Hand-over note after the visit to the educational-electronics maker.

They want a four-wheel Arduino robot car with a panning sonar head, sold to schools as a kit at 20,000 a year. It must follow a line, avoid obstacles, show simple faces in lights, and obey a phone or an infrared hand remote.

- **Size:** it has to fit their storage box, so at most 260 mm long, 175 wide and 150 high once built, and 850 g with cells. It carries no payload.
- **Driving:** 0.5 m/s on a smooth, dry classroom floor. It must turn round in a maze lane 300 mm wide.
- **Line:** black tape, 15 mm wide, on white.
- **Sonar:** obstacles from 5 cm to 3 m ahead, and a sweep of at least 80 degrees to each side. They may sell a tilt stage later, so leave it a place.
- **Supply:** 9 V from AA cells (IEC LR6, up to 14.5 x 50.5 mm), changed without tools.
- **Controller:** Uno R3 pattern, 68.6 x 53.3 mm, with the standard holes and headers, because the lessons are written for it. Pupils should be able to connect at least two more sensors.
- **Handling:** pupils build it with hand tools, without glue or soldering. They will hold the wheels still, put cells in backwards and mix up plugs. None of that may damage the car.
- **Cost:** 22 euros at the factory gate, without cells.

The maker has its own circuit-board line and a small moulding shop, whose largest press clamps 50 tonnes. It has few hands for bench assembly, so whatever a pupil can put together should leave the factory loose.

## Design

## What the brief asks of the wheels

At the 850 g limit the car weighs 8.3 N. There are three load cases:

- **Driving:** 0.5 m/s on a flat floor, which takes little torque.
- **Turning in the lane:** the tyres scrub sideways.
- **Setting down on one wheel:** that wheel takes all 8.3 N.

The 300 mm lane settles the steering, and the press and the price settle much of the rest.

| Question | Chosen | Alternative | Why it loses |
|---|---|---|---|
| Steering | Left and right sides at different speeds | Steered front axle | At 35° lock and 81 mm wheelbase, the outer rear wheel alone sweeps a circle of over 380 mm |
| Decks | 1.6 mm FR4 | Moulded ABS | 230 cm² at 30 MPa needs 70 t; the press gives 50 |
| Drive | Bought plastic gear motors, no encoders | Metal gear motors with encoders | Four of them would take too much of 22 euros |
| Cells | Open tray on the upper deck | Tray between the decks | Six screws to undo at each change |
| Pan servo | Hung shaft down above the deck | Sunk in the deck | Its case would fill the space where the panel's leads run |

## Turning on the spot

A short wheelbase and a wide track keep the scrub low. With a friction of 0.8, a wheelbase of 81 mm and a track of 128 mm, each wheel must push 0.8 x 8.3 x 40.5 / (4 x 64) = 1.05 N. At a 33 mm radius that is 0.035 N·m. A wheelbase of 128 mm would need 0.055.

Each motor stalls at 0.08 N·m and 1.1 A on 6 V. Four stalled motors would draw 4.4 A, so the bridge limits each side to 1.33 A. That leaves 0.08 x 0.67 / 1.1 = 0.05 N·m a wheel, which is enough for the turn. The turn exceeds the motors' 0.03 N·m rating, so it has to be brief.

The wheelbase can hardly be shorter. The 66 mm tyres leave 15 mm between them, and a deck pillar stands there with 5 mm on each side. The motor cans point away from the middle of the car. Pointing inward, front and rear would overlap by at least 2 x (48.5 - 40.5) = 16 mm.

## Holding four motors on a thin deck

Two M3 x 30 screws clamp each gearbox to an aluminium block of 5 x 15 x 24 mm, and two short screws hold the block from below. With the car on one wheel, the load acts 38 mm outboard of the block, a moment of 315 N·mm. Across the block's 15 mm, less two 3.2 mm holes, the deck sees 6 x 315 / (8.6 x 1.6²) = 86 MPa. The wheel also stands 21 mm nearer the car's middle than the block, which adds a twist of 3 x 171 / 22 = 23 MPa. FR4 breaks in bending at about 340 MPa, so it bears both, even doubled at the holes. The acetal shaft sees 8.3 x 15.9 / 10.4 = 13 MPa at the gearbox, and yields at about 60.

The lower lock nuts' corners reach 3.18 mm down from holes 3.15 mm above the deck, so small windows clear them.

The rims press 8 mm onto the shafts' flats. Crush ribs take up the play.

## Stacking everything under 150 mm

The lower deck lies 19.5 mm above the floor, with the line tracker under it. Its three sensors sit 10.5 mm apart, their tips 10.9 mm above the floor. On 15 mm tape the middle one sees black while the outer two look past the edges.

Six 40 mm pillars make room for the LED panel: a 32 mm high board with 8 rows of 16 LEDs, behind smoked acrylic.

The upper deck carries the head in front, the controller in the middle and the cells behind. Six cells in series give 9 V. Side by side at 15.4 mm pitch they make a 94 mm tray, exactly the deck's waist between the wheels. The upright radio is the highest point, at 131 mm.

## A head that turns with its servo

Two moulded halves grip the servo's sides, with pockets that place its lugs, and cable ties hold the sonar to their front. The servo's shaft enters a horn screwed to a fixed base, so the case turns with the sonar. About 30 g at 25 mm, brought to 500°/s in 0.05 s, takes 0.03 x 0.025² x 175 = 0.003 N·m, against the servo's rated 0.06. The halves' upper ears are the place for a tilt stage.

## Materials and processes at 20,000 cars

| Pieces | Material | Process | What it asks of the shape |
|---|---|---|---|
| Decks | FR4 | Drilled and routed | Flat, rounded inside corners |
| Controller, shield, LED board, tracker | FR4 | Etched, placed, soldered | Made on the maker's own line |
| Motor blocks | Aluminium 6063-T6 | Sawn from flat bar, drilled, tapped | One constant section |
| Rims | ABS | Moulded | Two slides for the tyre's seat |
| Tyres | Natural rubber | Moulded | Tread formed by four segments |
| Head base, bracket halves | ABS | Moulded | Straight pull, draft |
| Horn | PA6 | Moulded | Spline open to one side |
| Battery tray | PP | Moulded | Floor openings under clips and lips |
| Panel plate | Acrylic, 2 mm | Laser cut | Tabs in place of brackets |
| Cell contacts | Brass C260, 0.3 mm, nickel plated | Stamped | Flat, or with one bent tag |
| Cell springs | Spring steel, nickel plated | Coiled | |

The tray's lips leave 13 mm over each bay, so they hold even a 13.5 mm cell. The springs have a rate of 1.14 N/mm and are pressed 4.7 mm, which gives 5.4 N.

The largest moulding, the tray, needs 94 x 58.5 mm x 30 MPa = 17 t of the press's 50.

Motors, servo, sonar, radio, pillars, connectors and screws are bought.

## Pupils, plugs and current

The shield carries a guard against reversed cells, a resettable fuse, the switch and one two-channel bridge. Jumper caps reverse any motor that runs the wrong way. The servo has its own 5 V converter. The sockets of pins 9 and 10 stay free for more sensors; the I2C socket shares its pins with the LED panel.

With all wheels held, the bridge draws at most 2 x 1.33 = 2.7 A, and the whole car about 3.3 A if the servo stalls too. A fuse that holds 2 A may stay closed at 3.3 A, which would overload a 2 A plug like the motors' by 65%. Such a plug would also fit the motor sockets, where it bypasses switch and fuse. The battery therefore has a latched connector of 3 mm pitch, rated at 5 A, that fits none of the others. It takes 9.6 mm of the shield's edge, where a motor's takes 8.

A single held wheel can take nearly all of its side's 1.33 A, about 0.1 N·m, and the fuse lets that pass. That is 1.33² x 6 / 1.1 = 9.6 W of heat in one motor, ten times as much as at its rated torque. A wheel held at part speed can draw no more than its whole side does in a turn, so the shield must measure each motor by itself. It must cut off the side when one takes more than the 0.41 A of its rated torque for longer than a turn lasts, or a bend of the line, where the outer wheels can push as hard; both limits have to be tested.

The motor and tracker leads rise through the rear 18 mm hole, and the panel's through the front one. The seven wires of sonar and servo run in one spiral wrap, with slack for the sweep.

## Building and servicing it

1. Screw the tracker, the motors with their blocks, and the pillars to the lower deck.
2. Stand the LED panel in its slots.
3. Fit the head, tray and controller to the upper deck.
4. Feed the leads through, close the decks and push on the wheels.
5. Plug on the shield, caps, leads and radio, then put in the cells.

The factory solders the boards and leads, crimps the plugs and rivets the tray's contacts. All else can leave it loose. Cells are meant to lift out by hand. Six screws free the upper deck once the leads are unplugged.

## Check against the brief

| Target | Verdict |
|---|---|
| 260 x 175 x 150 mm | Met: 234 x 155 x 131 |
| 850 g | Met by estimate: 750 g with cells |
| 300 mm lane | Met: the swept circle is 234 mm; drift to be tested |
| 0.5 m/s | 0.69 unloaded (200 rpm x 207 mm); to be tested on tired cells |
| 15 mm tape | Spacing suits it; thresholds to be tested |
| Faces, phone, hand remote | LED panel, Bluetooth module and the shield's infrared receiver are there; range to be tested |
| Sonar 5 cm to 3 m | Met by the sensor's rating, 2 cm to 4 m |
| 80° each way | 81° at worst, as the 20-tooth spline can sit 9° off the middle of the servo's 90° each way, with over 20 mm between head and shield plugs; servo travel and wire life to be tested |
| Place for a tilt stage | Met: two ears |
| 9 V, AA, no tools | Six cells give 9 V, in open bays for 14.5 x 50.5 mm; lifting out the largest by hand to be tested |
| Uno R3 pattern | Met: 68.6 x 53.3 mm, with the standard holes and headers |
| Two more sensors | The sockets of pins 9 and 10 are there; the modules take 0.22 of the 5 V supply's 0.3 A, so what the processor leaves for sensors has to be measured |
| Hand tools only | Met for screws, ties and plugs; the wheels' 60 N push to be tested |
| Reversed cells | All six: met by the guard. One among six: missed, since the others drive current through it and it can leak. Ribs beside each plus contact must keep a cell's flat end off it; their height has to be tested with several makes |
| Held wheels | Missed: one held wheel overloads its motor, though the battery plug bears the 3.3 A. To be tested: the motor's own heating, and its gears at 0.1 N·m, when one wheel is held and the fuse stays closed |
| Mixed-up plugs | Missed: the battery plug fits no other socket, but plain pins, such as the sonar's, take their plugs reversed, the radio fits its socket either way round, and the sonar's shield plug and the LED panel's plug fit each other's sockets and the I2C socket; all of these need keyed connectors that fit no other lead, or soldering at the factory |
| 22 euros | Not costed: parts and labour have to be priced before release |

Other points stay open. New cells put up to 9 V on 6 V motors, which shortens their life, so the controller's program must hold their average to 6 V. Run time is not established; it has to be measured, and the maker asked what a lesson needs. The motor screws' heads pass 1.2 mm from the rims, so a wheel pushed sideways has to be checked for rubbing. The sonar looks out 97.5 mm above the floor and can miss low objects; the maker has yet to say how low its obstacles are.

The model that follows lacks three changes: the cut-off for a single held motor, the ribs beside the plus contacts, and keyed or soldered connections in place of the plain pins, the radio's socket and the like sockets of sonar, LED panel and I2C. All three hold up its release, since pupils will make each of these mistakes.

design.py (build123d, millimetres) builds the pieces and their assembly, and ends with product, the parts list, where each made piece names the folder of its shop programs. Its other words: bodies: what moves as one, the first standing still; joins: how the copies of a body hold; joints: a tree, each at 0 in the pose drawn; rolls: how it runs on the floor; cables: drawn only; order: each copy with the way it comes from, and how far; show: about six seconds of the product at work; along: threaded on before the wire is fixed; yearly: how many are made in a year; spec: the ratings, loads, sizes and flows of such a product; drives: what moves each axis; tools: tool points with their payload. Part 1 of 3:

FILE: design.py
"""Four-wheel Arduino robot car with a panning sonar head. The nose points to -y, the left side to +x."""
import math

from build123d import *


SUB = Mode.SUBTRACT
DRAFT, PIN_DRAFT = 1, 0.6
SLOPE = math.tan(math.radians(DRAFT))
SHUT_DRAFT = 3  # of the edges at which a mould's halves shut on each other
SHUT_SLOPE = math.tan(math.radians(SHUT_DRAFT))
M3_HOLE, M2_HOLE, M3_CORE = 3.2, 2.2, 2.5
BOARD_T = 1.6

# ---- Decks and pillars
DECK_HALF_L, DECK_HALF_W, WAIST_HALF_W = 117, 68, 47
WELL_Y, ARCH_Y, MID_TAB_W, DECK_CORNER_R = 77, 83, 9, 2
PILLAR_X, PILLAR_Y = 60, 82.5
PILLAR_AF, LONG_PILLAR_L, SHORT_PILLAR_L, PILLAR_CHAMFER = 4.7, 40, 10, 0.4
PILLAR_THREAD_L, PILLAR_DRILL_L = 7, 9
CABLE_HOLE_D, FRONT_HOLE_Y, REAR_HOLE_Y = 18, -31, 33
SERVO_WINDOW, SERVO_WINDOW_Y, SERVO_WINDOW_SCREWS = (12.5, 23), -79.5, 28
NUT_WINDOW = (5, 4)
MODULE_HOLES = [(-36, -62), (-36, -47)]
LOWER_Z = 19.5
FLOOR_Z = LOWER_Z + BOARD_T
UPPER_Z = FLOOR_Z + LONG_PILLAR_L
ROOF_Z = UPPER_Z + BOARD_T
STAGE_Z = ROOF_Z + SHORT_PILLAR_L
PILLARS = [(s * PILLAR_X, k * PILLAR_Y) for k in (-1, 0, 1) for s in (1, -1)]

# ---- Wheels; the axis is z and the outer face looks to +z
TYRE_D, TYRE_W, TRACK, WHEELBASE = 66, 27, 128, 81
AXLE_Z = TYRE_D / 2
TREAD_REPEATS, TREAD_DEPTH, TYRE_WALL, CROWN_DROP, SHOULDER_R, BEAD_GRIP = 24, 0.9, 2, 0.4, 2.8, 0.6
RIM_D, RIM_W, RIM_WALL, SEAT_R, SEAT_W, WELL_R = 51, 26, 1.5, 23.5, 2.5, 22.3
SPOKES, SPOKE_TIP_W, SPOKE_VALLEY_R, SPOKE_FILLET, SPOKE_WALL = 5, 6.2, 9.4, 4, 1.2
SPOKE_BACK_Z, SPOKE_FACE_Z, LEDGE_Z = 3.5, 10.5, 9.5
RIM_ROOT_R = 0.7  # half a wall, in the inside corners
SPOKE_POCKET, POCKET_CORNER_R = (9.6, 20.1), 1  # along each spoke's back
DISH_R, DISH_DEPTH, CAP_R, LUG_D = 8.3, 3, 4.6, 1.6
HUB_D, HUB_END_Z, HUB_GRIP_L = 8.4, -15.5, 8
HUB_PLAY, HUB_PRESS, HUB_RIB_D, HUB_RIB_L = 0.1, 0.1, 0.9, 3  # across the bore and across its crush ribs, for a push of 60 N

# ---- TT gear motor; the output shaft is x and the can points to -y
GEARBOX_W, GEARBOX_H, GEARBOX_NOSE, GEARBOX_BACK = 18.8, 22.4, 11.2, -25.8
NECK_W, NECK_END, CAN_END, END_CAP_END = 17.5, -36.8, -44, -48.5
CAN_D, CAN_FLATS, END_BOSS_D, END_BOSS_L = 20, 15, 10, 1.7
SHAFT_D, SHAFT_FLATS, SHAFT_L = 5.4, 3.7, 37
MOUNT_Y, MOUNT_PITCH, PEG_Y = -20.6, 17.5, -11
STRAP_W, STRAP_T, HOOK_Y, HOOK_W = 9, 0.8, -31, 5.5
TERMINAL_Y, TERMINAL_Z, TERMINAL_X = -46, 5.6, -10
MOTOR_X = TRACK / 2 + HUB_END_Z + HUB_GRIP_L - SHAFT_L / 2
BLOCK_T, BLOCK_W, BLOCK_H, BLOCK_SCREW_PITCH, BLOCK_CORNER_R = 5, 15, 24, 9.5, 0.5
BLOCK_THREAD_L, BLOCK_DRILL_L = 6, 8
BLOCK_X = MOTOR_X - GEARBOX_W / 2 - BLOCK_T / 2
BLOCK_Y = WHEELBASE / 2 - MOUNT_Y
BLOCK_HOLES_Z = [AXLE_Z - FLOOR_Z + s * MOUNT_PITCH / 2 for s in (-1, 1)]
# name: side (+1 left), end (-1 front), angle of the first spoke from upright
CORNERS = {"front left": (1, -1, 0), "front right": (-1, -1, -16), "rear left": (1, 1, -14), "rear right": (-1, 1, 18)}
BLOCK_SCREWS = [(s * BLOCK_X, e * BLOCK_Y + k * BLOCK_SCREW_PITCH / 2) for s, e, _ in CORNERS.values() for k in (-1, 1)]

# ---- LED panel; x across, y up, z toward the viewer
PANEL_W, PANEL_T, PANEL_Y, PANEL_PLAY, PANEL_CORNER_R = 72, 2, -103, 0.3, 1.5
TAB_W, UPPER_TABS, SLOT_PLAY = 14, [0], 0.4
LOWER_TABS = [-16, 16]
LED_BOARD_H, LED_Z, LED_PITCH, LED_COLUMNS, LED_ROWS, LED_GAP = 32, 38.3, 4, 16, 8, 2
PANEL_SCREWS = [(s * 34, k * 14) for s in (1, -1) for k in (1, -1)]
LED_SOCKET_Y = 15.5

# ---- Line tracker; parts look to +z, and the board hangs upside down
TRACKER_W, TRACKER_L, TRACKER_Y, TRACKER_SCREW_X = 42, 33, -83, 16.5
SENSOR_PITCH, SENSOR_Y, SENSOR_SIZE = 10.5, -11, (10.2, 5.8, 7)
TRACKER_SOCKET_Y, SOCKET_WINDOW, LEAD_WINDOW = 9, (26, 13), (33, 7.5)
SENSOR_CLIP_D, SENSOR_CLIP_PITCH = 2.5, 3.8
SENSORS = [(k * SENSOR_PITCH, SENSOR_Y) for k in (-1, 0, 1)]

# ---- Head; its pieces have their origin on the pan axis, at the underside of the base
PAN_Y = -80
BASE_W, BASE_L, BASE_T, BASE_Y, BASE_CORNER_R = 33, 36, 2.5, -4, 2.5
BASE_SCREWS = [(s * 13.5, BASE_Y + k * 15) for s in (1, -1) for k in (1, -1)]
RING_D, RING_WALL, RING_TOP = 23, 1.5, 10.6
HORN_SPAN, HORN_ARM_W, HORN_ARM_T, HORN_SINK, HORN_SCREW_R, HORN_HUB_D = 18, 4, 3, 0.5, 6.5, 7.4
HORN_Z = BASE_T - HORN_SINK
SPLINE_D, SPLINE_ROOT_D, SPLINE_TEETH, SPLINE_PRESS, SPLINE_END_Z, HORN_TOP = 4.8, 4.3, 20, 0.06, 4.7, 7.7
SPLINE_HOLE_L, LEAD_IN = 4, 0.4
SERVO_L, SERVO_W, SERVO_FRONT, SERVO_Z, SERVO_TOP, SERVO_BOSS_Z = 22.2, 11.8, -5.9, 12.5, 34.3, 8.3
SERVO_Y = SERVO_FRONT + SERVO_L / 2
LUG_L, LUG_Z, LUG_T, LUG_PITCH = 32.2, 16.6, 2.4, 28
CLAMP_X, CLAMP_FRONT, CLAMP_BACK, CLAMP_Z = 8.5, -12, 23.5, 14.9
CLAMP_PLAY, CLAMP_SLIT = 0.15, 0.4  # round the servo, and between the halves when they grip its sides
SERVO_LONGEST = 23  # SG90 cases are sold from 22.2 to 23 long
SHELF_Z, SHELF_TOP, CHEEK_X, CHEEK_T = 22.4, 25.3, 14.5, 2.3
CLAMP_SCREWS = [(CLAMP_FRONT + 3, 21.6), (CLAMP_BACK - 3, 21.6)]
SHELF_FACE = [(CHEEK_X, SHELF_TOP + 0.3), (0, SHELF_TOP + 0.3 - CHEEK_X * SHUT_SLOPE)]  # it falls from the cheek to the seam
GUSSET_Y = (-1, 12.5)
EAR, EAR_R, CHEEK_KNEE = (-16, 39.9), 4.8, (0.5, 43.1)
WINDOW = [(-5.6, 26.6), (12, 26.6), (0.2, 35.6), (-5.6, 35.6)]
EAR_PIN_D, EAR_PIN_L, EAR_HOLE_D, EAR_RIM_H, EAR_POCKET_L = 4, 2.2, 7.2, 2.5, 13
SONAR_W, SONAR_H, SONAR_T, SONAR_Z = 45, 20, 1.2, 24.8
SONAR_CAN_D, SONAR_CAN_L, SONAR_CAN_PITCH, SONAR_MOUTH_D, MESH_PITCH = 16, 12, 26, 12.6, 1
SONAR_HEADER_Y, SONAR_HEADER_Z = 8.3, -3.4
TIE_W, TIE_T, TIE_X = 2.5, 1, 8.8

# ---- Controller and shield, about their middle: Arduino Uno R3 size, holes and headers; plain rectangles
UNO_L, UNO_W, SHIELD_L, SHIELD_W, BOARD_CORNER_R = 68.6, 53.3, 69, 56, 1.5
UNO_AT = (-2.3, 2.4)
UNO_HOLES = [(20.33, 24.13), (-31.74, 19.05), (-31.74, -8.89), (19.06, -24.13)]
PIN_PITCH, PIN_W, PIN_L, STRIP_W, CONTACT_GRIP = 2.54, 0.64, 6, 2.5, 0.04
SOCKET_STRIP_H, PIN_STRIP_H, HEADER_H, PLUG_H, JUMPER_H = 8.5, 3, 2.5, 14, 13.5
# name: ways, middle
STACK = {"digital high": (10, (4.07, -24.13)), "digital low": (8, (-20.31, -24.13)), "power": (8, (-2.53, 24.13)), "analog": (6, (-22.85, 24.13))}
USB_AT, USB_SIZE, ICSP_AT = (40.6, -10), (12, 16.3, 10.9), (-30.6, -1.3)
USB_LUG_D, USB_LUG_PITCH, USB_LUG_BACK = 2.3, 12.04, 10.35  # shell lugs of a USB type B receptacle
UNO_TOP = STAGE_Z + BOARD_T
SHIELD_Z = UNO_TOP + SOCKET_STRIP_H + PIN_STRIP_H
SHIELD_TOP = SHIELD_Z + BOARD_T
# JST PH, 2.0 pitch
PH_PITCH, PH_DEPTH, PH_H, PH_POCKET, PH_NOSE_H, PH_GRIP, PH_UPRIGHT_H = 2, 7.7, 5.5, 5, 3.6, 2, 6.6
# Molex Micro-Fit 3.0, two ways in a row, for the battery alone
POWER_PITCH, POWER_W, POWER_DEPTH, POWER_H, POWER_POCKET, POWER_NOSE, POWER_GRIP = 3, 9.6, 9.9, 5.6, 8, (6.7, 3.7), 4.5
POWER_AT = (31.1, 17.6)
# name: ways, middle of the mouth, turn about z from facing the nose
SHIELD_SOCKETS = {
    **{name: (2, (33.6, -17.6 + k * 8.6), 90) for k, name in enumerate(["front left", "rear left", "front right", "rear right"])},
    "sonar": (4, (9.8, -27), 0), "pin 9": (3, (-2, -27), 0), "pin 10": (3, (-12.8, -27), 0), "I2C": (4, (-24.6, -27), 0), "tracker": (5, (-16.7, 27), 180),
}
JUMPER_HEADERS = [(16.5, -15.5 + k * 7) for k in range(4)]
RADIO_AT, PORTS_AT, PANEL_HEADER_AT = (-18.5, -8.3), (-29, 6.9), (-27.73, 12)
RADIO_W, RADIO_H, RADIO_T = 15.5, 33, 1.2
MODULE_W, MODULE_Z, MODULE_PADS, MODULE_PAD_PITCH, MODULE_PADS_Z, ANTENNA_PITCH = 13, 8.4, 11, 1.5, 18, 1.25
DRIVER_AT, DRIVER_SIZE, DRIVER_PITCH = (2, -5), (4.4, 5, 1.1), 0.65  # JEDEC MO-153, 16 leads

# ---- Battery tray for six IEC LR6 (AA) cells, which lie along y
CELL_D, CELL_L, CELL_PITCH, CELLS = 14.3, 50.3, 15.4, 6  # the bays take the largest cell, 14.5 x 50.5
TRAY_W, TRAY_L, TRAY_H, TRAY_FLOOR, TRAY_Y = 94, 58.5, 15, 1.3, 73.5
TRAY_END_T, TRAY_SIDE_T, TRAY_SIDE_H = 1.4, 1.2, 9.5
DIVIDER_ROOT, DIVIDER_T, DIVIDER_TIP, DIVIDER_H, DIVIDER_LOW, DIVIDER_GAP = 1.4, 0.82, 0.72, 13.6, 5, 1.6
CLIP_Y, CLIP_L, CLIP_H, CLIP_LEAN, CLIP_WINDOW_W, CLIP_CORNER_R, CLIP_END_LEAN = 16, 16, 13, 0.8, 1.8, 1.2, 0.3
BAY_MOUTH, LIP_Y, LIP_L, LIP_Z, LIP_ROOT, LIP_NECK, LIP_WINDOW_W = 13, 22.5, 5, 12.8, 0.75, 0.96, 2.2  # under the smallest cell's 13.5
RAMP_W, RAMP_T = 5, 0.2
TRAY_SCREWS, TRAY_BOSS_D, TRAY_BOSS_H = [(-CELL_PITCH, 0), (CELL_PITCH, 0)], 7.6, 2.2
CELL_Z = TRAY_FLOOR + CELL_D / 2
CELL_X = [(k - (CELLS - 1) / 2) * CELL_PITCH for k in range(CELLS)]
CONTACT_Y = TRAY_L / 2 - TRAY_END_T
CONTACT_T, CONTACT_W, EYELET_D, EYELET_HEAD_D, EYELET_CROWN_D, EYELET_HEAD_H = 0.3, 7, 2.5, 5, 3, 0.5
LEAD_REACH, LEAD_TURN, LEAD_HOLE_D = 8.1, 45, 2  # from each end cell's axis toward the lower right corner of its bay
TAG_W, TAG_H, TAG_BEND_R, WING_Z, WING_R, WING_TIP = 1.2, 4.2, 0.25, (1, 2.2), 0.45, 0.5  # the tag ends short of the longest cell's minus end
SPRING_D, SPRING_WIRE, SPRING_COILS, SPRING_FREE = 6.5, 0.5, 2.5, 9
SPRING_L = 2 * (CONTACT_Y - CONTACT_T) - EYELET_HEAD_H - CELL_L

NUT = {2: (4, 1.6), 3: (5.5, 2.4)}  # ISO 4032: across flats, height
WIRE_D, THIN_WIRE_D = 1.3, 1  # 24 AWG, 28 AWG
WRAP_D, WRAP_TURNS, WRAP_SEAM = 6.5, 8, 0.6


def block(x, y, z, mode=Mode.ADD):
    """A box between two values on each axis, in the part being built."""
    with Locations(tuple(sum(v) / 2 for v in (x, y, z))):
        Box(*(abs(b - a) for a, b in (x, y, z)), mode=mode)


def rod(d, z0, z1, at=((0, 0),), mode=Mode.ADD):
    """Upright cylinders from z0 to z1, in the part being built."""
    with Locations(*[(x, y, (z0 + z1) / 2) for x, y in at]):
        Cylinder(d / 2, abs(z1 - z0), mode=mode)


def about(size, middle=0):
    return middle - size / 2, middle + size / 2


def row(count, pitch):
    return [(k - (count - 1) / 2) * pitch for k in range(count)]


def shifted(points, by):
    return [(x + by[0], y + by[1]) for x, y in points]


def polar(r, degrees):
    return r * math.cos(math.radians(degrees)), r * math.sin(math.radians(degrees))


def drill_point(d):
    return d / 2 / math.tan(math.radians(59))


def outline(points, plane=Plane.XY):
    """A face from corners (u, v) or (u, v, radius)."""
    with BuildSketch(plane) as face:
        with BuildLine():
            Polyline(*[p[:2] for p in points], close=True)
        make_face()
        for u, v, r in (p for p in points if len(p) > 2):
            fillet(face.vertices().sort_by_distance((u, v, 0))[0], r)
    return face.sketch


def both_sides(half):
    """A section (r, z) from its upper half."""
    return half + [(p[0], -p[1], *p[2:]) for p in reversed(half)]


def flatted(d, flats, plane):
    """A circle with two flats across x."""
    with BuildSketch(plane) as face:
        Circle(d / 2)
        Rectangle(flats, d + 1, mode=Mode.INTERSECT)
    return face.sketch


# ================================================================ chassis
def deck_face(tabs):
    """What both decks share: arched ends, wheel wells, pillar holes and the panel's slots."""
    with BuildSketch() as face:
        with BuildLine():
            Polyline((DECK_HALF_W, 0), (DECK_HALF_W, MID_TAB_W / 2), (WAIST_HALF_W, MID_TAB_W / 2), (WAIST_HALF_W, WELL_Y), (DECK_HALF_W, WELL_Y), (DECK_HALF_W, ARCH_Y))
            mirror(about=Plane.YZ)
            ThreePointArc((DECK_HALF_W, ARCH_Y), (0, DECK_HALF_L), (-DECK_HALF_W, ARCH_Y))
            mirror(about=Plane.XZ)
        make_face()
        fillet(face.vertices().filter_by(lambda v: abs(v.Y) > 1), DECK_CORNER_R)
        with Locations(*PILLARS):
            Circle(M3_HOLE / 2, mode=SUB)
        with Locations(*[(x, PANEL_Y - PANEL_T / 2) for x in tabs]):
            SlotOverall(TAB_W + PANEL_T, PANEL_T + SLOT_PLAY, mode=SUB)
    return face.sketch


def make_lower_deck():
    with BuildPart() as deck:
        extrude(deck_face(LOWER_TABS), BOARD_T, dir=(0, 0, 1))
        with BuildSketch():
            with Locations(*BLOCK_SCREWS, (TRACKER_SCREW_X, TRACKER_Y), (-TRACKER_SCREW_X, TRACKER_Y)):
                Circle(M3_HOLE / 2)
            # windows for the tracker's socket and lamps, for its sensors' clipped leads and for the corners of the motors' lower nuts
            with Locations((0, TRACKER_Y + TRACKER_SOCKET_Y)):
                RectangleRounded(*SOCKET_WINDOW, 1)
            with Locations((0, TRACKER_Y + SENSOR_Y)):
                RectangleRounded(*LEAD_WINDOW, 1)
            with GridLocations(2 * BLOCK_X - BLOCK_T - NUT_WINDOW[0] + 1, 2 * BLOCK_Y, 2, 2):
                RectangleRounded(*NUT_WINDOW, 1)
        extrude(amount=BOARD_T, mode=SUB)
    return deck.part


def make_upper_deck():
    with BuildPart() as deck:
        extrude(deck_face(UPPER_TABS), BOARD_T, dir=(0, 0, 1))
        with BuildSketch():
            with Locations(*shifted(BASE_SCREWS, (0, PAN_Y)), *shifted(UNO_HOLES, UNO_AT), *shifted(TRAY_SCREWS, (0, TRAY_Y)), *MODULE_HOLES):
                Circle(M3_HOLE / 2)
            with Locations((0, FRONT_HOLE_Y), (0, REAR_HOLE_Y)):
                Circle(CABLE_HOLE_D / 2)
            with Locations((0, SERVO_WINDOW_Y)):
                RectangleRounded(*SERVO_WINDOW, 1)
                with GridLocations(1, SERVO_WINDOW_SCREWS, 1, 2):
                    Circle(M2_HOLE / 2)
        extrude(amount=BOARD_T, mode=SUB)
    return deck.part


def pillar_body(length):
    """Hexagon standoff (bought), chamfered at both ends."""
    r = PILLAR_AF / math.sqrt(3) - PILLAR_CHAMFER
    with BuildPart() as body:
        with BuildSketch():
            RegularPolygon(PILLAR_AF / 2, 6, major_radius=False)
        extrude(amount=length)
        revolve(outline([(0, 0), (r, 0), (r + 1, 1), (r + 1, length - 1), (r, length), (0, length)], Plane.XZ), Axis.Z, mode=Mode.INTERSECT)
    return body.part


def tapped_hole(thread, drilled):
    """Section of a blind M3 hole, from z = 0 upward."""
    r = M3_CORE / 2
    return [(0, 0), (1.5, 0), (1.5, thread), (r, thread), (r, drilled), (0, drilled + drill_point(M3_CORE))]


def make_long_pillar():
    hole = tapped_hole(PILLAR_THREAD_L, PILLAR_DRILL_L)
    with BuildPart() as pillar:
        add(pillar_body(LONG_PILLAR_L))
        revolve(outline(hole, Plane.XZ), Axis.Z, mode=SUB)
        revolve(outline([(r, LONG_PILLAR_L - z) for r, z in hole], Plane.XZ), Axis.Z, mode=SUB)
    return pillar.part


def make_short_pillar():
    with BuildPart() as pillar:
        add(pillar_body(SHORT_PILLAR_L))
        rod(3, 0, SHORT_PILLAR_L, mode=SUB)
    return pillar.part


def make_motor_block():
    with BuildPart() as part:
        with BuildSketch():
            RectangleRounded(BLOCK_T, BLOCK_W, BLOCK_CORNER_R)
        extrude(amount=BLOCK_H)
        with BuildSketch(Plane.YZ):
            with Locations(*[(0, z) for z in BLOCK_HOLES_Z]):
                Circle(M3_HOLE / 2)
        extrude(amount=BLOCK_T, both=True, mode=SUB)
        for y in about(BLOCK_SCREW_PITCH):
            plane = Plane((0, y, 0), (1, 0, 0), (0, -1, 0))
            revolve(outline(tapped_hole(BLOCK_THREAD_L, BLOCK_DRILL_L), plane), Axis((0, y, 0), (0, 0, 1)), mode=SUB)
    return part.part


def panel_plate_corners():
    """The plate stands between the decks on its shoulders, with its tabs in their slots."""
    low, high = FLOOR_Z - LED_Z, UPPER_Z - LED_Z - PANEL_PLAY

    def edge(y, out, middles):
        tabs = [p for x in middles for p in ((x - TAB_W / 2, y), (x - TAB_W / 2, y + out, 0.8), (x + TAB_W / 2, y + out, 0.8), (x + TAB_W / 2, y))]
        return [(-PANEL_W / 2, y, PANEL_CORNER_R), *tabs, (PANEL_W / 2, y, PANEL_CORNER_R)]

    return edge(low, 0.1 - BOARD_T, LOWER_TABS) + edge(high, BOARD_T - 0.1, UPPER_TABS)[::-1]


def make_panel_plate():
    with BuildPart() as plate:
        extrude(outline(panel_plate_corners()), PANEL_T)
        rod(M2_HOLE, 0, PANEL_T, PANEL_SCREWS, SUB)
    return plate.part


# ================================================================ wheels
def spoke_flank(inset):
    """The valley and the tip between which the first spoke's +y flank runs."""
    valley = Vector(polar(SPOKE_VALLEY_R, 180 / SPOKES))
    flank = (Vector(WELL_R - RIM_WALL, SPOKE_TIP_W / 2) - valley).normalized()
    inward = Vector(flank.Y, -flank.X)
    return valley * (1 - inset / abs(inward.dot(valley))), valley + flank * (WELL_R - valley.X) + inward * inset


def star(inset):
    """The five spokes, seen along the axle."""
    (valley, tip), half = spoke_flank(inset), 180 / SPOKES
    corners = []
    for k in range(SPOKES):
        for side in (-1, 1):
            corners.append(polar(tip.length, 2 * half * k + side * math.degrees(math.atan2(tip.Y, tip.X))))
        corners.append((*polar(valley.length, 2 * half * k + half), SPOKE_FILLET + inset))
    return outline(corners, Plane.XY.offset(SPOKE_BACK_Z))


def spoke_root():
    """The first spoke's end, up to the ledge, where its flanks are rounded into the barrel."""
    r = WELL_R - RIM_WALL + 0.03  # the roundings run out just inside the barrel's wall
    with BuildPart() as root:
        with BuildSketch(Plane.XY.offset(SPOKE_BACK_Z)) as section:
            Circle(WELL_R)
            Circle(r, mode=SUB)
            add(star(0))
            fillet(section.vertices().filter_by(lambda v: abs(math.hypot(v.X, v.Y) - r) < 0.01), RIM_ROOT_R)
            with Locations((r - RIM_WALL, 0)):
                Rectangle(3 * RIM_WALL - 0.5, SPOKE_TIP_W + 2 * RIM_WALL, mode=Mode.INTERSECT)
        extrude(amount=LEDGE_Z - SPOKE_BACK_Z, taper=DRAFT)
    return root.part


def rim_hollow():
    """The room behind the dish, and a pocket in the back of each spoke, with rounded floors."""
    inset = SPOKE_WALL + 0.2
    valley, tip = spoke_flank(inset)
    side = [(x, valley.Y + (tip.Y - valley.Y) * (x - valley.X) / (tip.X - valley.X), POCKET_CORNER_R) for x in SPOKE_POCKET]
    with BuildPart() as pocket:
        extrude(outline(both_sides(side[::-1]), Plane.XY.offset(SPOKE_BACK_Z)), SPOKE_FACE_Z - RIM_WALL - SPOKE_BACK_Z)
        draft(pocket.faces().filter_by(Axis.Z, reverse=True), Plane.XY.offset(SPOKE_BACK_Z), DRAFT)
        fillet(pocket.edges().group_by(Axis.Z)[-1], RIM_ROOT_R)
    with BuildPart() as hollow:
        extrude(star(inset), SPOKE_FACE_Z - DISH_DEPTH - RIM_WALL - SPOKE_BACK_Z, taper=DRAFT)
        rod(sum(SPOKE_POCKET), 0, SPOKE_FACE_Z, mode=Mode.INTERSECT)
        fillet(hollow.edges().group_by(Axis.Z)[-1], RIM_ROOT_R)
        with PolarLocations(0, SPOKES):
            add(pocket.part)
    return hollow.part


def make_rim():
    r, z, window_r = RIM_D / 2, RIM_W / 2, WELL_R - RIM_WALL
    lip, seat, dish_z = z - RIM_WALL, z - RIM_WALL - SEAT_W, SPOKE_FACE_Z - DISH_DEPTH
    shoulder = HUB_END_Z + HUB_GRIP_L
    outside = both_sides([(WELL_R, seat - 2), (SEAT_R, seat - 0.5), (SEAT_R, lip - 0.1, RIM_ROOT_R), (r, lip + 0.1), (r, z, 0.6)])
    inside = [(window_r, SPOKE_BACK_Z), (window_r + 0.2, 2 - seat), (SEAT_R - RIM_WALL, -seat), (SEAT_R - RIM_WALL + 0.2, -z)]
    front = [(SEAT_R - 1.1, z, 0.8), (SEAT_R - 1.4, LEDGE_Z, 0.6), (window_r + 0.1, LEDGE_Z)]
    with BuildPart() as spokes:
        extrude(star(0), SPOKE_FACE_Z - SPOKE_BACK_Z - 0.4, taper=DRAFT)
        extrude(spokes.faces().sort_by(Axis.Z)[-1], 0.4, taper=40)
        # the face falls to the ledge at the spokes' tips
        revolve(outline([(0, 0), (window_r + 0.8, 0), (window_r + 0.8, LEDGE_Z - 0.3), (window_r - 1, SPOKE_FACE_Z + 0.3), (0, SPOKE_FACE_Z + 0.3)], Plane.XZ), Axis.Z, mode=Mode.INTERSECT)
    with BuildPart() as rim:
        add(spokes.part)
        revolve(outline(outside[5:] + outside[:5] + front + inside, Plane.XZ), Axis.Z)
        with PolarLocations(0, SPOKES):
            add(spoke_root())
        add(rim_hollow(), mode=SUB)
        # dish with its cap and five mock wheel nuts
        dish = [(0, z), (DISH_R + 0.6, z), (DISH_R - 0.7, dish_z, 0.6), (CAP_R + 0.3, dish_z), (CAP_R, SPOKE_FACE_Z - 0.3, 1), (0, SPOKE_FACE_Z - 0.3)]
        revolve(outline(dish, Plane.XZ), Axis.Z, mode=SUB)
        rod(LUG_D, dish_z - 0.5, dish_z + 0.9, [polar(CAP_R + 1.5, 360 / SPOKES * k) for k in range(SPOKES)])
        with PolarLocations(DISH_R + 4, SPOKES):
            with Locations((0, 0, SPOKE_FACE_Z)):
                Cylinder(0.5, 0.6, mode=SUB)
        # hub, pressed onto the TT shaft's flats up to a shoulder, and cored out behind that
        root = [(HUB_D / 2 + 0.4, dish_z - RIM_WALL, RIM_ROOT_R), (HUB_D / 2 + 2, dish_z - RIM_WALL), (0, dish_z - 1)]
        revolve(outline([(0, HUB_END_Z), (HUB_D / 2, HUB_END_Z), *root], Plane.XZ), Axis.Z)
        extrude(flatted(SHAFT_D + HUB_PLAY, SHAFT_FLATS + HUB_PLAY, Plane.XY.offset(HUB_END_Z)), HUB_GRIP_L, mode=SUB)
        chamfer(rim.faces().sort_by(Axis.Z)[0].inner_wires()[0].edges(), 0.4)
        extrude(flatted(SHAFT_D - 1, SHAFT_FLATS - 0.4, Plane.XY.offset(shoulder)), SPOKE_FACE_Z - 2 - shoulder, taper=PIN_DRAFT, mode=SUB)
        # six crush ribs with pointed lead-ins; those on the flats drive without backlash
        on_flat, on_round = ((size - HUB_PRESS + HUB_RIB_D) / 2 for size in (SHAFT_FLATS, SHAFT_D))
        ribs = [(x, y) for x in about(2 * on_flat) for y in about(2.4)] + [(0, y) for y in about(2 * on_round)]
        rod(HUB_RIB_D, shoulder - HUB_RIB_L, shoulder, ribs)
        with Locations(*[(x, y, shoulder - HUB_RIB_L - 0.5) for x, y in ribs]):
            Cone(0.2, HUB_RIB_D / 2, 1)
    return rim.part


def tread_blocks(plane):
    """One repeat of the maze, u across the tyre and v round it: a shoulder block and a hook, and the same turned about."""
    edge = TYRE_W / 2 + 1
    with BuildSketch(plane) as blocks:
        for s in (1, -1):
            shoulder = [(edge, 3.6), (7.9, 3.6), (6.5, 2.2), (6.5, -2.2), (7.9, -3.6), (edge, -3.6), (edge, -0.5), (10.1, -0.5), (10.1, 0.5), (edge, 0.5)]
            horseshoe = [(11.6, 2.6), (8.3, 2.6), (7.6, 1.9), (7.6, -1.9), (8.3, -2.6), (11.6, -2.6), (11.6, -1.6), (8.7, -1.6), (8.7, 1.6), (11.6, 1.6)]
            hook = [(-1.4, 0.55), (2.1, 0.55), (2.1, -2.6), (4.1, -3.4), (5.4, -2.2), (5.4, 2.7), (4.4, 3.75), (-1.4, 3.75)]
            slit = [(-0.4, 1.65), (3.2, 1.65), (3.2, -1.8), (4.3, -1.8), (4.3, 2.1), (3.8, 2.65), (-0.4, 2.65)]
            for shape, mode in ((shoulder, Mode.ADD), (horseshoe, SUB), (hook, Mode.ADD), (slit, SUB)):
                add(outline([(s * u, s * v) for u, v in shape]), mode=mode)
    return blocks.sketch


def crown(r, half_w):
    """Corners of a slightly domed running face."""
    return [(r, half_w / 3, 20), (r - CROWN_DROP, half_w, SHOULDER_R)]


def make_tyre():
    r, z, lip_r, lip_z = TYRE_D / 2, TYRE_W / 2, RIM_D / 2, RIM_W / 2 - RIM_WALL
    root, inner = r - TREAD_DEPTH, r - TREAD_DEPTH - TYRE_WALL
    # sidewall with two fine rings, and a bead behind the rim's lip
    wall = [(lip_r + 2.4, z - 0.1), (lip_r + 2.1, z + 0.1), (lip_r + 1.7, z - 0.15), (lip_r + 1.2, z - 0.15), (lip_r + 0.9, z), (lip_r + 0.05, z - 0.6),
            (lip_r + 0.05, lip_z + 0.1), (SEAT_R - BEAD_GRIP, lip_z - 0.1), (SEAT_R - BEAD_GRIP, lip_z - 2.1), (lip_r + 0.8, lip_z - 2), (lip_r + 2, z - 2.3)]
    outer, lining = [(root, z - 3.6), (root - 1.1, z - 1.2), (root - 2.6, z - 0.1)], [(inner - 1, z - 2.6), (inner, z - 4.2)]
    with BuildPart() as repeat:
        extrude(tread_blocks(Plane((0, r - 6, 0), (0, 0, 1), (0, 1, 0))), 7)
        band = both_sides(crown(r, z + 0.1) + [(r - 3.6, z + 0.1), (r - 3.9, z - 0.7), (root - 1.4, z - 1.7), (root - 0.3, z - 3.8)])
        revolve(outline(band, Plane.XZ), Axis.Z, mode=Mode.INTERSECT)
    with BuildPart() as tyre:
        revolve(outline(both_sides(outer + wall + lining), Plane.XZ), Axis.Z)
        with PolarLocations(0, TREAD_REPEATS, 180 / TREAD_REPEATS):
            add(repeat.part)
    return tyre.part


# ================================================================ TT gear motor (bought)
def across_motor(y):
    """A plane square to the motor's length, whose normal points to the can."""
    return Plane.XZ.offset(-y)


def make_gearbox():
    with BuildPart() as box:
        block(about(GEARBOX_W), (GEARBOX_BACK, GEARBOX_NOSE), about(GEARBOX_H))
        fillet(box.edges().filter_by(Axis.X).group_by(Axis.Y)[-1], 4.5)
        chamfer(box.faces().filter_by(Axis.X).edges(), 0.4)
        extrude(flatted(GEARBOX_H - 0.1, NECK_W, across_motor(GEARBOX_BACK)), GEARBOX_BACK - NECK_END)
        extrude(flatted(CAN_D, CAN_FLATS, across_motor(NECK_END)), -10, mode=SUB)
        block(about(2.5), (GEARBOX_NOSE - 1, GEARBOX_NOSE + 5), about(5))
        block(about(NECK_W + 4.4), (HOOK_Y - 1.2, HOOK_Y), about(HOOK_W))
        for s in (1, -1):
            block((s * (NECK_W / 2 + STRAP_T + 0.2), s * (NECK_W / 2 + 2.2)), (HOOK_Y, HOOK_Y + 2), about(HOOK_W))
        extrude(flatted(CAN_D, CAN_FLATS, across_motor(NECK_END)), -10, mode=SUB)
        with BuildSketch(Plane.YZ):
            Circle(3.6)
        extrude(amount=GEARBOX_W / 2 + 0.7, both=True)
        with BuildSketch(Plane.YZ):
            with Locations((PEG_Y, 0)):
                Circle(2)
        extrude(amount=GEARBOX_W / 2 + 2)
        with BuildSketch(Plane.YZ):
            Circle(SHAFT_D / 2 + 0.05)
            with Locations(*[(MOUNT_Y, z) for z in about(MOUNT_PITCH)]):
                Circle(1.55)
            with Locations((GEARBOX_NOSE + 2.6, 0)):
                Circle(1.3)
        extrude(amount=GEARBOX_W, both=True, mode=SUB)
        for s in (1, -1):  # seam between the two shells
            block(about(0.3), (GEARBOX_BACK + 1, GEARBOX_NOSE - 5), about(0.4, s * GEARBOX_H / 2), SUB)
    return box.part


def make_output_shaft():
    with BuildPart() as shaft:
        rod(SHAFT_D, *about(GEARBOX_W + 1.6))
        extrude(flatted(SHAFT_D, SHAFT_FLATS, Plane.XY), SHAFT_L / 2, both=True)
        chamfer(shaft.faces().filter_by(lambda f: abs(f.center().Z) > SHAFT_L / 2 - 0.1).edges(), 0.3)
    return shaft.part


def make_motor_can():
    """The size 130 motor's can, with the end of its shaft."""
    with BuildPart() as can:
        extrude(flatted(CAN_D, CAN_FLATS, across_motor(NECK_END + 10)), NECK_END + 10 - CAN_END)
        with BuildSketch(across_motor(CAN_END)):
            Circle(1)
        extrude(amount=CAN_END - END_CAP_END + END_BOSS_L + 0.8)
    return can.part


def make_end_cap():
    with BuildPart() as cap:
        extrude(flatted(CAN_D, CAN_FLATS, across_motor(CAN_END)), CAN_END - END_CAP_END)
        fillet(cap.edges().group_by(Axis.Y)[0], 1.6)
        extrude(flatted(END_BOSS_D, END_BOSS_D - 1.4, across_motor(END_CAP_END)), END_BOSS_L)
        for z in (TERMINAL_Z, -TERMINAL_Z):  # solder tags
            block((TERMINAL_X, 1 - CAN_FLATS / 2), about(1.8, TERMINAL_Y), about(0.6, z))
        with BuildSketch(across_motor(CAN_END)):
            Circle(1.05)
        extrude(amount=10, mode=SUB)
    return cap.part


def make_motor_strap():
    """Clear strap from hook to hook, round the end cap."""
    x, t, cap = NECK_W / 2, STRAP_T, CAN_FLATS / 2
    half = [(x, HOOK_Y + 2.6), (x, NECK_END - 0.5), (cap, END_CAP_END + 2), (cap - 0.2, END_CAP_END + 0.5), (cap - 1.2, END_CAP_END)]
    back = [(cap - 0.8, END_CAP_END - t), (cap + 0.5, END_CAP_END + 0.1), (cap + t, END_CAP_END + 1.9), (x + t, NECK_END - 0.6), (x + t, HOOK_Y + 2.6)]
    loop = half + [(-u, v) for u, v in half[::-1] + back[::-1]] + back
    with BuildPart() as strap:
        extrude(outline(loop), STRAP_W / 2, both=True)
        extrude(flatted(CAN_D - 4, CAN_FLATS - 2.4, across_motor(END_CAP_END)), t)
        extrude(flatted(END_BOSS_D + 0.2, END_BOSS_D - 1.2, across_motor(END_CAP_END)), t, mode=SUB)
        block(about(30), (HOOK_Y - 3.5, HOOK_Y), about(HOOK_W + 0.2), SUB)
    return strap.part


# ================================================================ head
def cross(span, width, plane):
    with BuildSketch(plane) as face:
        SlotOverall(span, width)
        SlotOverall(span, width, rotation=90)
    return face.sketch


def spline(plane, more=0):
    """The 20-tooth spline of a 9 g servo."""
    return outline([polar(((SPLINE_ROOT_D if k % 2 else SPLINE_D) + more) / 2, k * 180 / SPLINE_TEETH) for k in range(2 * SPLINE_TEETH)], plane)


HORN_SCREWS = [polar(HORN_SCREW_R, 90 * k) for k in range(4)]


def make_head_base():
    r, lean = RING_D / 2, (RING_TOP - BASE_T) * SLOPE
    with BuildPart() as base:
        with BuildSketch():
            with Locations((0, BASE_Y)):
                RectangleRounded(BASE_W, BASE_L, BASE_CORNER_R)
        extrude(amount=BASE_T, taper=DRAFT)
        fillet(base.edges().group_by(Axis.Z)[-1], 0.3)
        ring = [(r - RING_WALL - lean, BASE_T), (r + lean, BASE_T), (r, RING_TOP, 0.4), (r - RING_WALL, RING_TOP, 0.4)]
        revolve(outline(ring, Plane.XZ), Axis.Z)
        rod(M3_HOLE, 0, BASE_T, BASE_SCREWS, SUB)
        # cross recess that keys the horn, and holes for its screws
        extrude(cross(HORN_SPAN + 0.2, HORN_ARM_W + 0.2, Plane.XY.offset(HORN_Z)), HORN_SINK, mode=SUB)
        rod(HORN_HUB_D + 0.2, HORN_Z, BASE_T, mode=SUB)
        rod(5.5, 0, BASE_T, mode=SUB)
        rod(1.6, 0, BASE_T, HORN_SCREWS, SUB)
    return base.part


def make_horn():
    with BuildPart() as horn:
        extrude(cross(HORN_SPAN, HORN_ARM_W, Plane.XY.offset(HORN_Z)), HORN_ARM_T)
        rod(HORN_HUB_D, HORN_Z, HORN_Z + HORN_ARM_T)
        with BuildSketch(Plane.XY.offset(HORN_Z + HORN_ARM_T)):
            Circle(HORN_HUB_D / 2)
        extrude(amount=HORN_TOP - HORN_Z - HORN_ARM_T, taper=DRAFT)
        extrude(spline(Plane.XY.offset(SPLINE_END_Z), -SPLINE_PRESS), HORN_TOP - SPLINE_END_Z, mode=SUB)
        with Locations((0, 0, HORN_TOP - LEAD_IN)):  # lead-in for the spline
            Cone(SPLINE_D / 2 - LEAD_IN, SPLINE_D / 2 + LEAD_IN, 2 * LEAD_IN, mode=SUB)
        rod(M2_HOLE, HORN_Z, HORN_TOP, mode=SUB)
        rod(1.1, HORN_Z, HORN_TOP, HORN_SCREWS, SUB)
    return horn.part


def make_servo_case():
    with BuildPart() as case:
        block(about(SERVO_W), about(SERVO_L, SERVO_Y), (SERVO_Z, SERVO_TOP))
        fillet(case.edges().filter_by(Axis.Z), 0.8)
        chamfer(case.edges().group_by(Axis.Z)[-1], 0.5)
        block(about(SERVO_W), about(LUG_L, SERVO_Y), (LUG_Z, LUG_Z + LUG_T))
        rod(2, LUG_Z, LUG_Z + LUG_T, [(0, y) for y in about(LUG_PITCH, SERVO_Y)], SUB)
        rod(SERVO_W - 0.2, SERVO_BOSS_Z, SERVO_Z)
        rod(5.5, SERVO_BOSS_Z, SERVO_Z, [(0, 6)])
        rod(SPLINE_D + 0.1, SERVO_BOSS_Z, SERVO_Z, mode=SUB)
        rod(2.2, SERVO_TOP - 0.8, SERVO_TOP, [(x, y) for x in about(SERVO_W - 3.8) for y in about(SERVO_L - 3.8, SERVO_Y)], SUB)
    return case.part


def make_servo_output():
    with BuildPart() as output:
        extrude(spline(Plane.XY.offset(SPLINE_END_Z)), SERVO_BOSS_Z - SPLINE_END_Z - 0.3)
        rod(SPLINE_D, SERVO_BOSS_Z - 0.3, SERVO_Z - 0.05)
        r = SPLINE_D / 2
        revolve(outline([(r - LEAD_IN, SPLINE_END_Z), (r + LEAD_IN, SPLINE_END_Z), (r + LEAD_IN, SPLINE_END_Z + 2 * LEAD_IN)], Plane.XZ), Axis.Z, mode=SUB)
        rod(1.6, SPLINE_END_Z, SPLINE_END_Z + SPLINE_HOLE_L, mode=SUB)
    return output.part


def side_plane(x):
    return Plane.YZ.offset(x)


def drafted_bar(x0, x1, y, z, corner=0, taper=DRAFT):
    """A bar along x whose sides close in with the draft toward x1; y and z hold at x0."""
    with BuildPart() as bar:
        with BuildSketch(side_plane(x0)):
            with Locations((sum(y) / 2, sum(z) / 2)):
                RectangleRounded(y[1] - y[0], z[1] - z[0], corner) if corner else Rectangle(y[1] - y[0], z[1] - z[0])
        extrude(amount=x1 - x0, taper=taper)
    return bar.part


def servo_pockets():
    """The room for the longest case, with a lead-in at the seam, and for the lugs, which place the servo; in the +x half."""
    room, case_room = (2 * (CLAMP_PLAY + SERVO_W / 2 * slope) for slope in (SLOPE, SHUT_SLOPE))
    front, back = about(SERVO_LONGEST + case_room, SERVO_Y)
    wide, deep = LEAD_IN + CLAMP_SLIT / 2, 2 * LEAD_IN + CLAMP_SLIT / 2
    with BuildPart() as case:
        add(drafted_bar(0, SERVO_W / 2, (front, back), (SERVO_Z, SERVO_TOP), taper=SHUT_DRAFT))
        add(drafted_bar(0, deep, (front - wide, back + wide), (SERVO_Z - wide, SERVO_TOP + wide), taper=45))
    return [case.part, drafted_bar(0, SERVO_W / 2, about(LUG_L + room, SERVO_Y), about(LUG_T + room, LUG_Z + LUG_T / 2))]


def bracket_half():
    """What both halves share, on the +x side: clamp round the servo's lugs, shelf, gussets and cheek."""
    outer, lean = CHEEK_X + CHEEK_T, CHEEK_X * SLOPE
    front, back = CLAMP_FRONT + lean, CLAMP_BACK - lean
    ear_y, ear_z = EAR
    with BuildPart() as upper:
        add(drafted_bar(0, outer, (CLAMP_FRONT, CLAMP_BACK), (CLAMP_Z, SHELF_TOP + 5), 1.8))
        section = [(0, 0), (CLAMP_X, 0), (CLAMP_X, SHELF_Z), (CHEEK_X + 0.5, SHELF_Z + 0.2), (outer, SHELF_TOP - 0.8), (outer, SHELF_TOP + 0.3), *SHELF_FACE]
        extrude(outline(section, Plane.XZ), 40, both=True, mode=Mode.INTERSECT)
    with BuildPart() as half:
        add(upper.part)
        with BuildSketch(side_plane(CHEEK_X)):
            add(outline([(front + 0.05, SHELF_TOP), (back - 0.05, SHELF_TOP), (back - 0.05, SHELF_TOP + 0.7), (*CHEEK_KNEE, 4), (ear_y + 0.45, ear_z + EAR_R - 0.02), (ear_y, ear_z - EAR_R), (front + 0.05, ear_z - EAR_R, 1)]))
            with Locations(EAR):
                Circle(EAR_R)
            add(outline([(*p, 1) for p in WINDOW]), mode=SUB)
        extrude(amount=CHEEK_T)
        for y in GUSSET_Y:
            extrude(outline([(CLAMP_X - 0.5, SHELF_Z - 3.3), (CLAMP_X + 3, SHELF_Z + 0.4), (CLAMP_X - 0.5, SHELF_Z + 0.4)], Plane.XZ.offset(-y)), 0.6, both=True)
        for pocket in servo_pockets():
            add(pocket, mode=SUB)
        split(bisect_by=side_plane(CLAMP_SLIT / 2))
    return half.part


def make_left_bracket():
    outer = CHEEK_X + CHEEK_T
    with BuildPart() as half:
        add(bracket_half())
        for d, length in ((EAR_HOLE_D, 0.6), (EAR_PIN_D, EAR_PIN_L)):  # pivot for a tilt stage
            with BuildSketch(side_plane(outer)):
                with Locations(EAR):
                    Circle(d / 2)
            extrude(amount=length, taper=DRAFT)
        with BuildSketch(side_plane(0)):
            with Locations(*CLAMP_SCREWS):
                Circle(1.15)
        extrude(amount=CLAMP_X, taper=-PIN_DRAFT, mode=SUB)
        with BuildSketch(side_plane(CLAMP_X)):
            with Locations(*CLAMP_SCREWS):
                Circle(2.25)
        extrude(amount=outer - CLAMP_X, taper=-DRAFT, mode=SUB)
    return half.part


def teardrop(r, tail_r):
    """Round the ear and tapering rearward: the seat for a tilt servo's arm."""
    lean = math.degrees(math.acos((r - tail_r) / EAR_POCKET_L))
    tail = (EAR[0] + EAR_POCKET_L, EAR[1] - 0.3)
    with BuildSketch() as face:
        add(outline(shifted([polar(r, lean), polar(r, -lean)], EAR) + shifted([polar(tail_r, -lean), polar(tail_r, lean)], tail)))
        with Locations(EAR):
            Circle(r)
        with Locations(tail):
            Circle(tail_r)
    return face.sketch


def make_right_bracket():
    outer = CHEEK_X + CHEEK_T
    with BuildPart() as half:
        add(bracket_half())
        for r, tail_r, taper, mode in ((EAR_R - 0.05, 3.1, DRAFT, Mode.ADD), (EAR_R - 1.15, 2, -DRAFT, SUB)):
            with BuildSketch(side_plane(outer)):
                add(teardrop(r, tail_r))
            extrude(amount=EAR_RIM_H, taper=taper, mode=mode)
        with BuildSketch(side_plane(CHEEK_X)):
            with Locations(EAR):
                Circle(EAR_HOLE_D / 2)
                with Locations((7, -0.15), (11, -0.25)):
                    Circle(1.2)
        extrude(amount=CHEEK_T, mode=SUB)
        with BuildSketch(side_plane(0)):
            with Locations(*CLAMP_SCREWS):
                Circle(0.9)
        extrude(amount=CLAMP_X - 1, taper=PIN_DRAFT, mode=SUB)
        mirror(about=Plane.YZ, mode=Mode.REPLACE)
    return half.part

# The HC-SR04 sonar (bought): x across, y up, the board's back on z = 0
def make_sonar_board():
    with BuildPart() as board:
        with BuildSketch():
            Rectangle(SONAR_W, SONAR_H)
            with GridLocations(SONAR_W - 3.2, SONAR_H - 3.2, 2, 2):
                Circle(0.9, mode=SUB)
        extrude(amount=SONAR_T)
        rod(1, 0, SONAR_T, [(x, SONAR_HEADER_Y) for x in row(4, PIN_PITCH)], SUB)
        block(about(9), (1.8, 5.6), (-1.5, 0))
        for x in about(40):  # two chips and their leads
            block(about(3.2, x), about(9), (-1.5, 0))
            for y in row(7, PIN_PITCH / 2):
                block(about(4.6, x), about(0.45, y), (-0.8, 0))
    return board.part


def make_sonar_can():
    r, mouth, top = SONAR_CAN_D / 2, SONAR_MOUTH_D / 2, SONAR_CAN_L
    with BuildPart() as can:
        section = [(0, 0), (r, 0), (r, top, 0.7), (mouth, top), (mouth, top - 0.5), (r - 0.6, top - 0.5), (r - 0.6, 3), (1, 3), (1, 6), (3.6, 8.6), (3.3, 8.8), (0, 6.8)]
        revolve(outline(section, Plane.XZ), Axis.Z)
    return can.part


def make_sonar_mesh():
    """Black gauze behind the can's lip, on its liner."""
    r, top = SONAR_CAN_D / 2 - 0.6, SONAR_CAN_L - 0.5
    lines = row(13, MESH_PITCH)
    with BuildPart() as mesh:
        revolve(outline([(1.2, 3), (r, 3), (r, top), (0, top), (0, top - 0.25), (r - 0.5, top - 0.25), (r - 0.5, 3.4), (1.2, 3.4)], Plane.XZ), Axis.Z)
        with BuildSketch(Plane.XY.offset(top)):
            with Locations(*[(x, y) for x in lines for y in lines if math.hypot(x, y) < r - 1.2]):
                Rectangle(0.7 * MESH_PITCH, 0.7 * MESH_PITCH)
        extrude(amount=-0.25, mode=SUB)
    return mesh.part


def make_sonar_crystal():
    with BuildPart() as crystal:
        for length, width, height in ((10.8, 4.5, 0.6), (9.8, 3.6, 3.4)):
            with BuildSketch():
                SlotOverall(length, width)
            extrude(amount=height)
        fillet(crystal.edges().group_by(Axis.Z)[-1], 0.4)
    return crystal.part


def make_sonar_header():
    with BuildPart() as header:
        block(about(4 * PIN_PITCH), (SONAR_HEADER_Y - HEADER_H, SONAR_HEADER_Y), (SONAR_HEADER_Z - STRIP_W / 2, -1.6))
        block(about(4 * PIN_PITCH), about(HEADER_H, SONAR_HEADER_Y), (-1.9, 0))
        pins = [(x, SONAR_HEADER_Y) for x in row(4, PIN_PITCH)]
        rod(1, 0, SONAR_T, pins)
        rod(1.7, SONAR_T, SONAR_T + 0.6, pins)
        for x, y in pins:
            block(about(PIN_W, x), (y, y + PIN_L), about(PIN_W, SONAR_HEADER_Z))
    return header.part


def make_left_tie():
    """Cable tie as drawn tight: round a can, over the board, through the cheek's window and back under the board."""
    face, x = CLAMP_FRONT - SONAR_T, (TIE_X, TIE_X + TIE_W)
    top, bottom, outer = SONAR_Z + SONAR_H / 2, SONAR_Z - SONAR_H / 2, CHEEK_X + CHEEK_T
    post = (WINDOW[0][0], WINDOW[0][0] + TIE_T)
    with BuildPart() as tie:
        with BuildSketch(Plane.XZ.offset(-face)):
            with Locations((SONAR_CAN_PITCH / 2, SONAR_Z)):
                Circle(SONAR_CAN_D / 2 + TIE_T)
            with Locations((x[1] / 2, SONAR_Z)):
                Rectangle(x[1], 2 * SONAR_H, mode=Mode.INTERSECT)
            with Locations((sum(x) / 2, SONAR_Z)):
                Rectangle(TIE_W, SONAR_H + 2 * TIE_T)
            with Locations((SONAR_CAN_PITCH / 2, SONAR_Z)):
                Circle(SONAR_CAN_D / 2 + 0.02, mode=SUB)
        extrude(amount=2)
        block(x, (face, post[1]), (top, top + TIE_T))
        block(about(4.4, sum(x) / 2), (post[1] - 4.2, post[1]), (top, top + 3.4))
        block(about(TIE_W, sum(x) / 2), about(TIE_T, post[1] - 2), (top, top + 4.6))
        block((x[0], outer + TIE_T), post, (top - 0.4 - TIE_W, top - 0.4))
        block(x, post, (top - 1, top))
        block((outer, outer + TIE_T), (post[0], post[0] + TIE_W), (SHELF_Z, top - 0.4))
        for u, y, z in (((outer, outer + TIE_T), post[0], SHELF_Z), (x, CLAMP_FRONT + 2, bottom)):
            with BuildSketch(Plane.XY.offset(z)):
                with Locations((sum(u) / 2, y + TIE_W / 2)):
                    Rectangle(u[1] - u[0], TIE_W)
        loft(ruled=True)
        block(x, (face, CLAMP_FRONT + 2 + TIE_W), (bottom - TIE_T, bottom))
    return tie.part


def make_right_tie():
    with BuildPart() as tie:
        add(make_left_tie())
        mirror(about=Plane.YZ, mode=Mode.REPLACE)
    return tie.part


# ================================================================ circuit boards, bare
def bare_board(length, width, holes=(), hole_d=M3_HOLE):
    with BuildPart() as board:
        with BuildSketch():
            RectangleRounded(length, width, BOARD_CORNER_R)
        extrude(amount=BOARD_T)
        if holes:
            rod(hole_d, 0, BOARD_T, holes, SUB)
    return board.part


def make_controller():
    with BuildPart() as board:
        add(bare_board(UNO_L, UNO_W, UNO_HOLES))
        rod(USB_LUG_D, 0, BOARD_T, [(USB_AT[0] - USB_LUG_BACK, y) for y in about(USB_LUG_PITCH, USB_AT[1])], SUB)
    return board.part


def make_shield():
    return bare_board(SHIELD_L, SHIELD_W)


def make_led_board():
    return bare_board(PANEL_W, LED_BOARD_H, PANEL_SCREWS, M2_HOLE)


def make_tracker_board():
    with BuildPart() as board:
        add(bare_board(TRACKER_W, TRACKER_L, [(TRACKER_SCREW_X, 0), (-TRACKER_SCREW_X, 0)]))
        rod(SENSOR_CLIP_D, 0, BOARD_T, [(x, v) for x, y in SENSORS for v in about(SENSOR_CLIP_PITCH, y)], SUB)
    return board.part


# ================================================================ connectors and modules (bought)
def pins(columns, rows, z0, z1, mode=Mode.ADD):
    """Square pins, or their holes, on the 2.54 grid."""
    w = PIN_W - CONTACT_GRIP if mode == SUB else PIN_W
    with Locations((0, 0, (z0 + z1) / 2)):
        with GridLocations(PIN_PITCH, PIN_PITCH, columns, rows):
            Box(w, w, abs(z1 - z0), mode=mode)


def strip_length(ways):
    return (ways - 1) * PIN_PITCH + STRIP_W


def make_header(columns, rows=1, height=HEADER_H):
    with BuildPart() as header:
        block(about(strip_length(columns)), about(strip_length(rows)), (0, height))
        chamfer(header.edges().filter_by(Axis.Z), 0.3)
        pins(columns, rows, height, height + PIN_L)
    return header.part


def make_socket_strip(ways):
    with BuildPart() as strip:
        block(about(strip_length(ways)), about(STRIP_W), (0, SOCKET_STRIP_H))
        pins(ways, 1, 1.5, SOCKET_STRIP_H, SUB)
    return strip.part


def make_pin_plug(ways):
    with BuildPart() as plug:
        block(about(strip_length(ways)), about(STRIP_W), (0, PLUG_H))
        pins(ways, 1, 0, PIN_L + 1, SUB)
        for x in row(ways, PIN_PITCH):  # windows of the contacts' lances
            block(about(1.4, x), (STRIP_W / 2 - 0.4, STRIP_W), (5, 9), SUB)
        for x in row(ways - 1, PIN_PITCH):  # seams between the ways
            for y in about(STRIP_W):
                block(about(0.25, x), about(0.5, y), (0, PLUG_H), SUB)
    return plug.part


def make_jumper():
    """Shorting cap with a ribbed handle."""
    w = strip_length(2) / 2
    with BuildPart() as cap:
        side = [(w, 0), (w, 4.6), (w - 0.5, 5.2), (w - 0.5, 6.2), (w - 0.1, 7), (w - 0.1, JUMPER_H)]
        extrude(outline(side + [(-u, v) for u, v in side[::-1]], Plane.XZ), STRIP_W / 2 - 0.05, both=True)
        with BuildSketch(Plane.XZ):
            with Locations((0, 6.4)):
                SlotOverall(4, 1.3, rotation=90)
        extrude(amount=STRIP_W, both=True, mode=SUB)
        for z in row(4, 1):
            for s in (1, -1):
                block(about(6), about(0.6, s * STRIP_W / 2), about(0.4, JUMPER_H - 2.4 + z), SUB)
        pins(2, 1, 0, PIN_L + 0.2, SUB)
    return cap.part


def make_ph_socket(ways, depth=PH_DEPTH):
    """Its mouth lies on y = 0 and looks to -y; it stands on z = 0."""
    w = ways * PH_PITCH
    with BuildPart() as socket:
        block(about(w + 4), (0, depth), (0, PH_H))
        block(about(w + 0.8), (0, PH_POCKET), about(PH_NOSE_H, PH_H / 2), SUB)
        block(about(w - 1.4), (0, 2.6), (PH_H / 2, PH_H), SUB)
        block(about(w + 1.6), (PH_POCKET + 1.1, depth), (1.2, PH_H), SUB)
        for s in (1, -1):
            block(about(1, s * (w / 2 + 2)), (1, 4.4), (1.8, 3.6), SUB)
            block(about(3, s * (w / 2 + 2)), (PH_POCKET + 1.1, depth), (3.2, PH_H), SUB)
    return socket.part


def make_ph_plug(ways):
    w = ways * PH_PITCH
    with BuildPart() as plug:
        block(about(w + 0.8 + CONTACT_GRIP), (0, PH_POCKET), about(PH_NOSE_H, PH_H / 2))
        chamfer(plug.edges().group_by(Axis.Y)[-1], 0.3)
        block(about(w + 1.8), (-PH_GRIP, 0), about(4.5, PH_H / 2))
        block(about(w - 1.6), (0, 2.4), (PH_H / 2, PH_H - 0.5))  # key
    return plug.part


def make_battery_socket():
    """It stands and looks as the PH sockets do."""
    w, h = POWER_NOSE
    with BuildPart() as socket:
        block(about(POWER_W), (0, POWER_DEPTH), (0, POWER_H))
        block(about(w), (0, POWER_POCKET), about(h, POWER_H / 2), SUB)
        block(about(3), (0, 5), (POWER_H / 2, POWER_H), SUB)  # room for the latch
    return socket.part


def make_battery_plug():
    w, h = POWER_NOSE
    with BuildPart() as plug:
        block(about(w + CONTACT_GRIP), (-POWER_GRIP, POWER_POCKET), about(h, POWER_H / 2))
        chamfer(plug.edges().group_by(Axis.Y)[-1], 0.3)
        block(about(2.6), (-POWER_GRIP, 4.8), (POWER_H / 2, POWER_H + 0.6))  # latch
    return plug.part


def make_motor_driver():
    w, length, h = DRIVER_SIZE
    with BuildPart() as chip:
        block(about(w), about(length), (0, h))
        chamfer(chip.edges().group_by(Axis.Z)[-1], 0.15)
        for y in row(8, DRIVER_PITCH):
            block(about(w + 2), about(0.25, y), (0, 0.2))
    return chip.part


def usb_mouth(more):
    w, h = 4.25 + more, 3.9 + more
    return outline(shifted([(-w, -h), (w, -h), (w, h - 1.6), (w - 1.6, h), (1.6 - w, h), (-w, h - 1.6)], (0, USB_SIZE[2] / 2)), Plane.XZ)


def make_usb_shell():
    """USB 2.0 type B receptacle, looking to -y."""
    w, depth, h = USB_SIZE
    with BuildPart() as shell:
        block(about(w), (0, depth), (0, h))
        fillet(shell.edges().filter_by(Axis.Y), 0.5)
        extrude(usb_mouth(0.7), 11, dir=(0, 1, 0), mode=SUB)
        for s in (1, -1):
            for y, z in ((12, 2.7), (12, 8.2), (15, 5.5)):
                block(about(0.6, s * w / 2), about(1.6, y), about(1.6, z), SUB)
    return shell.part
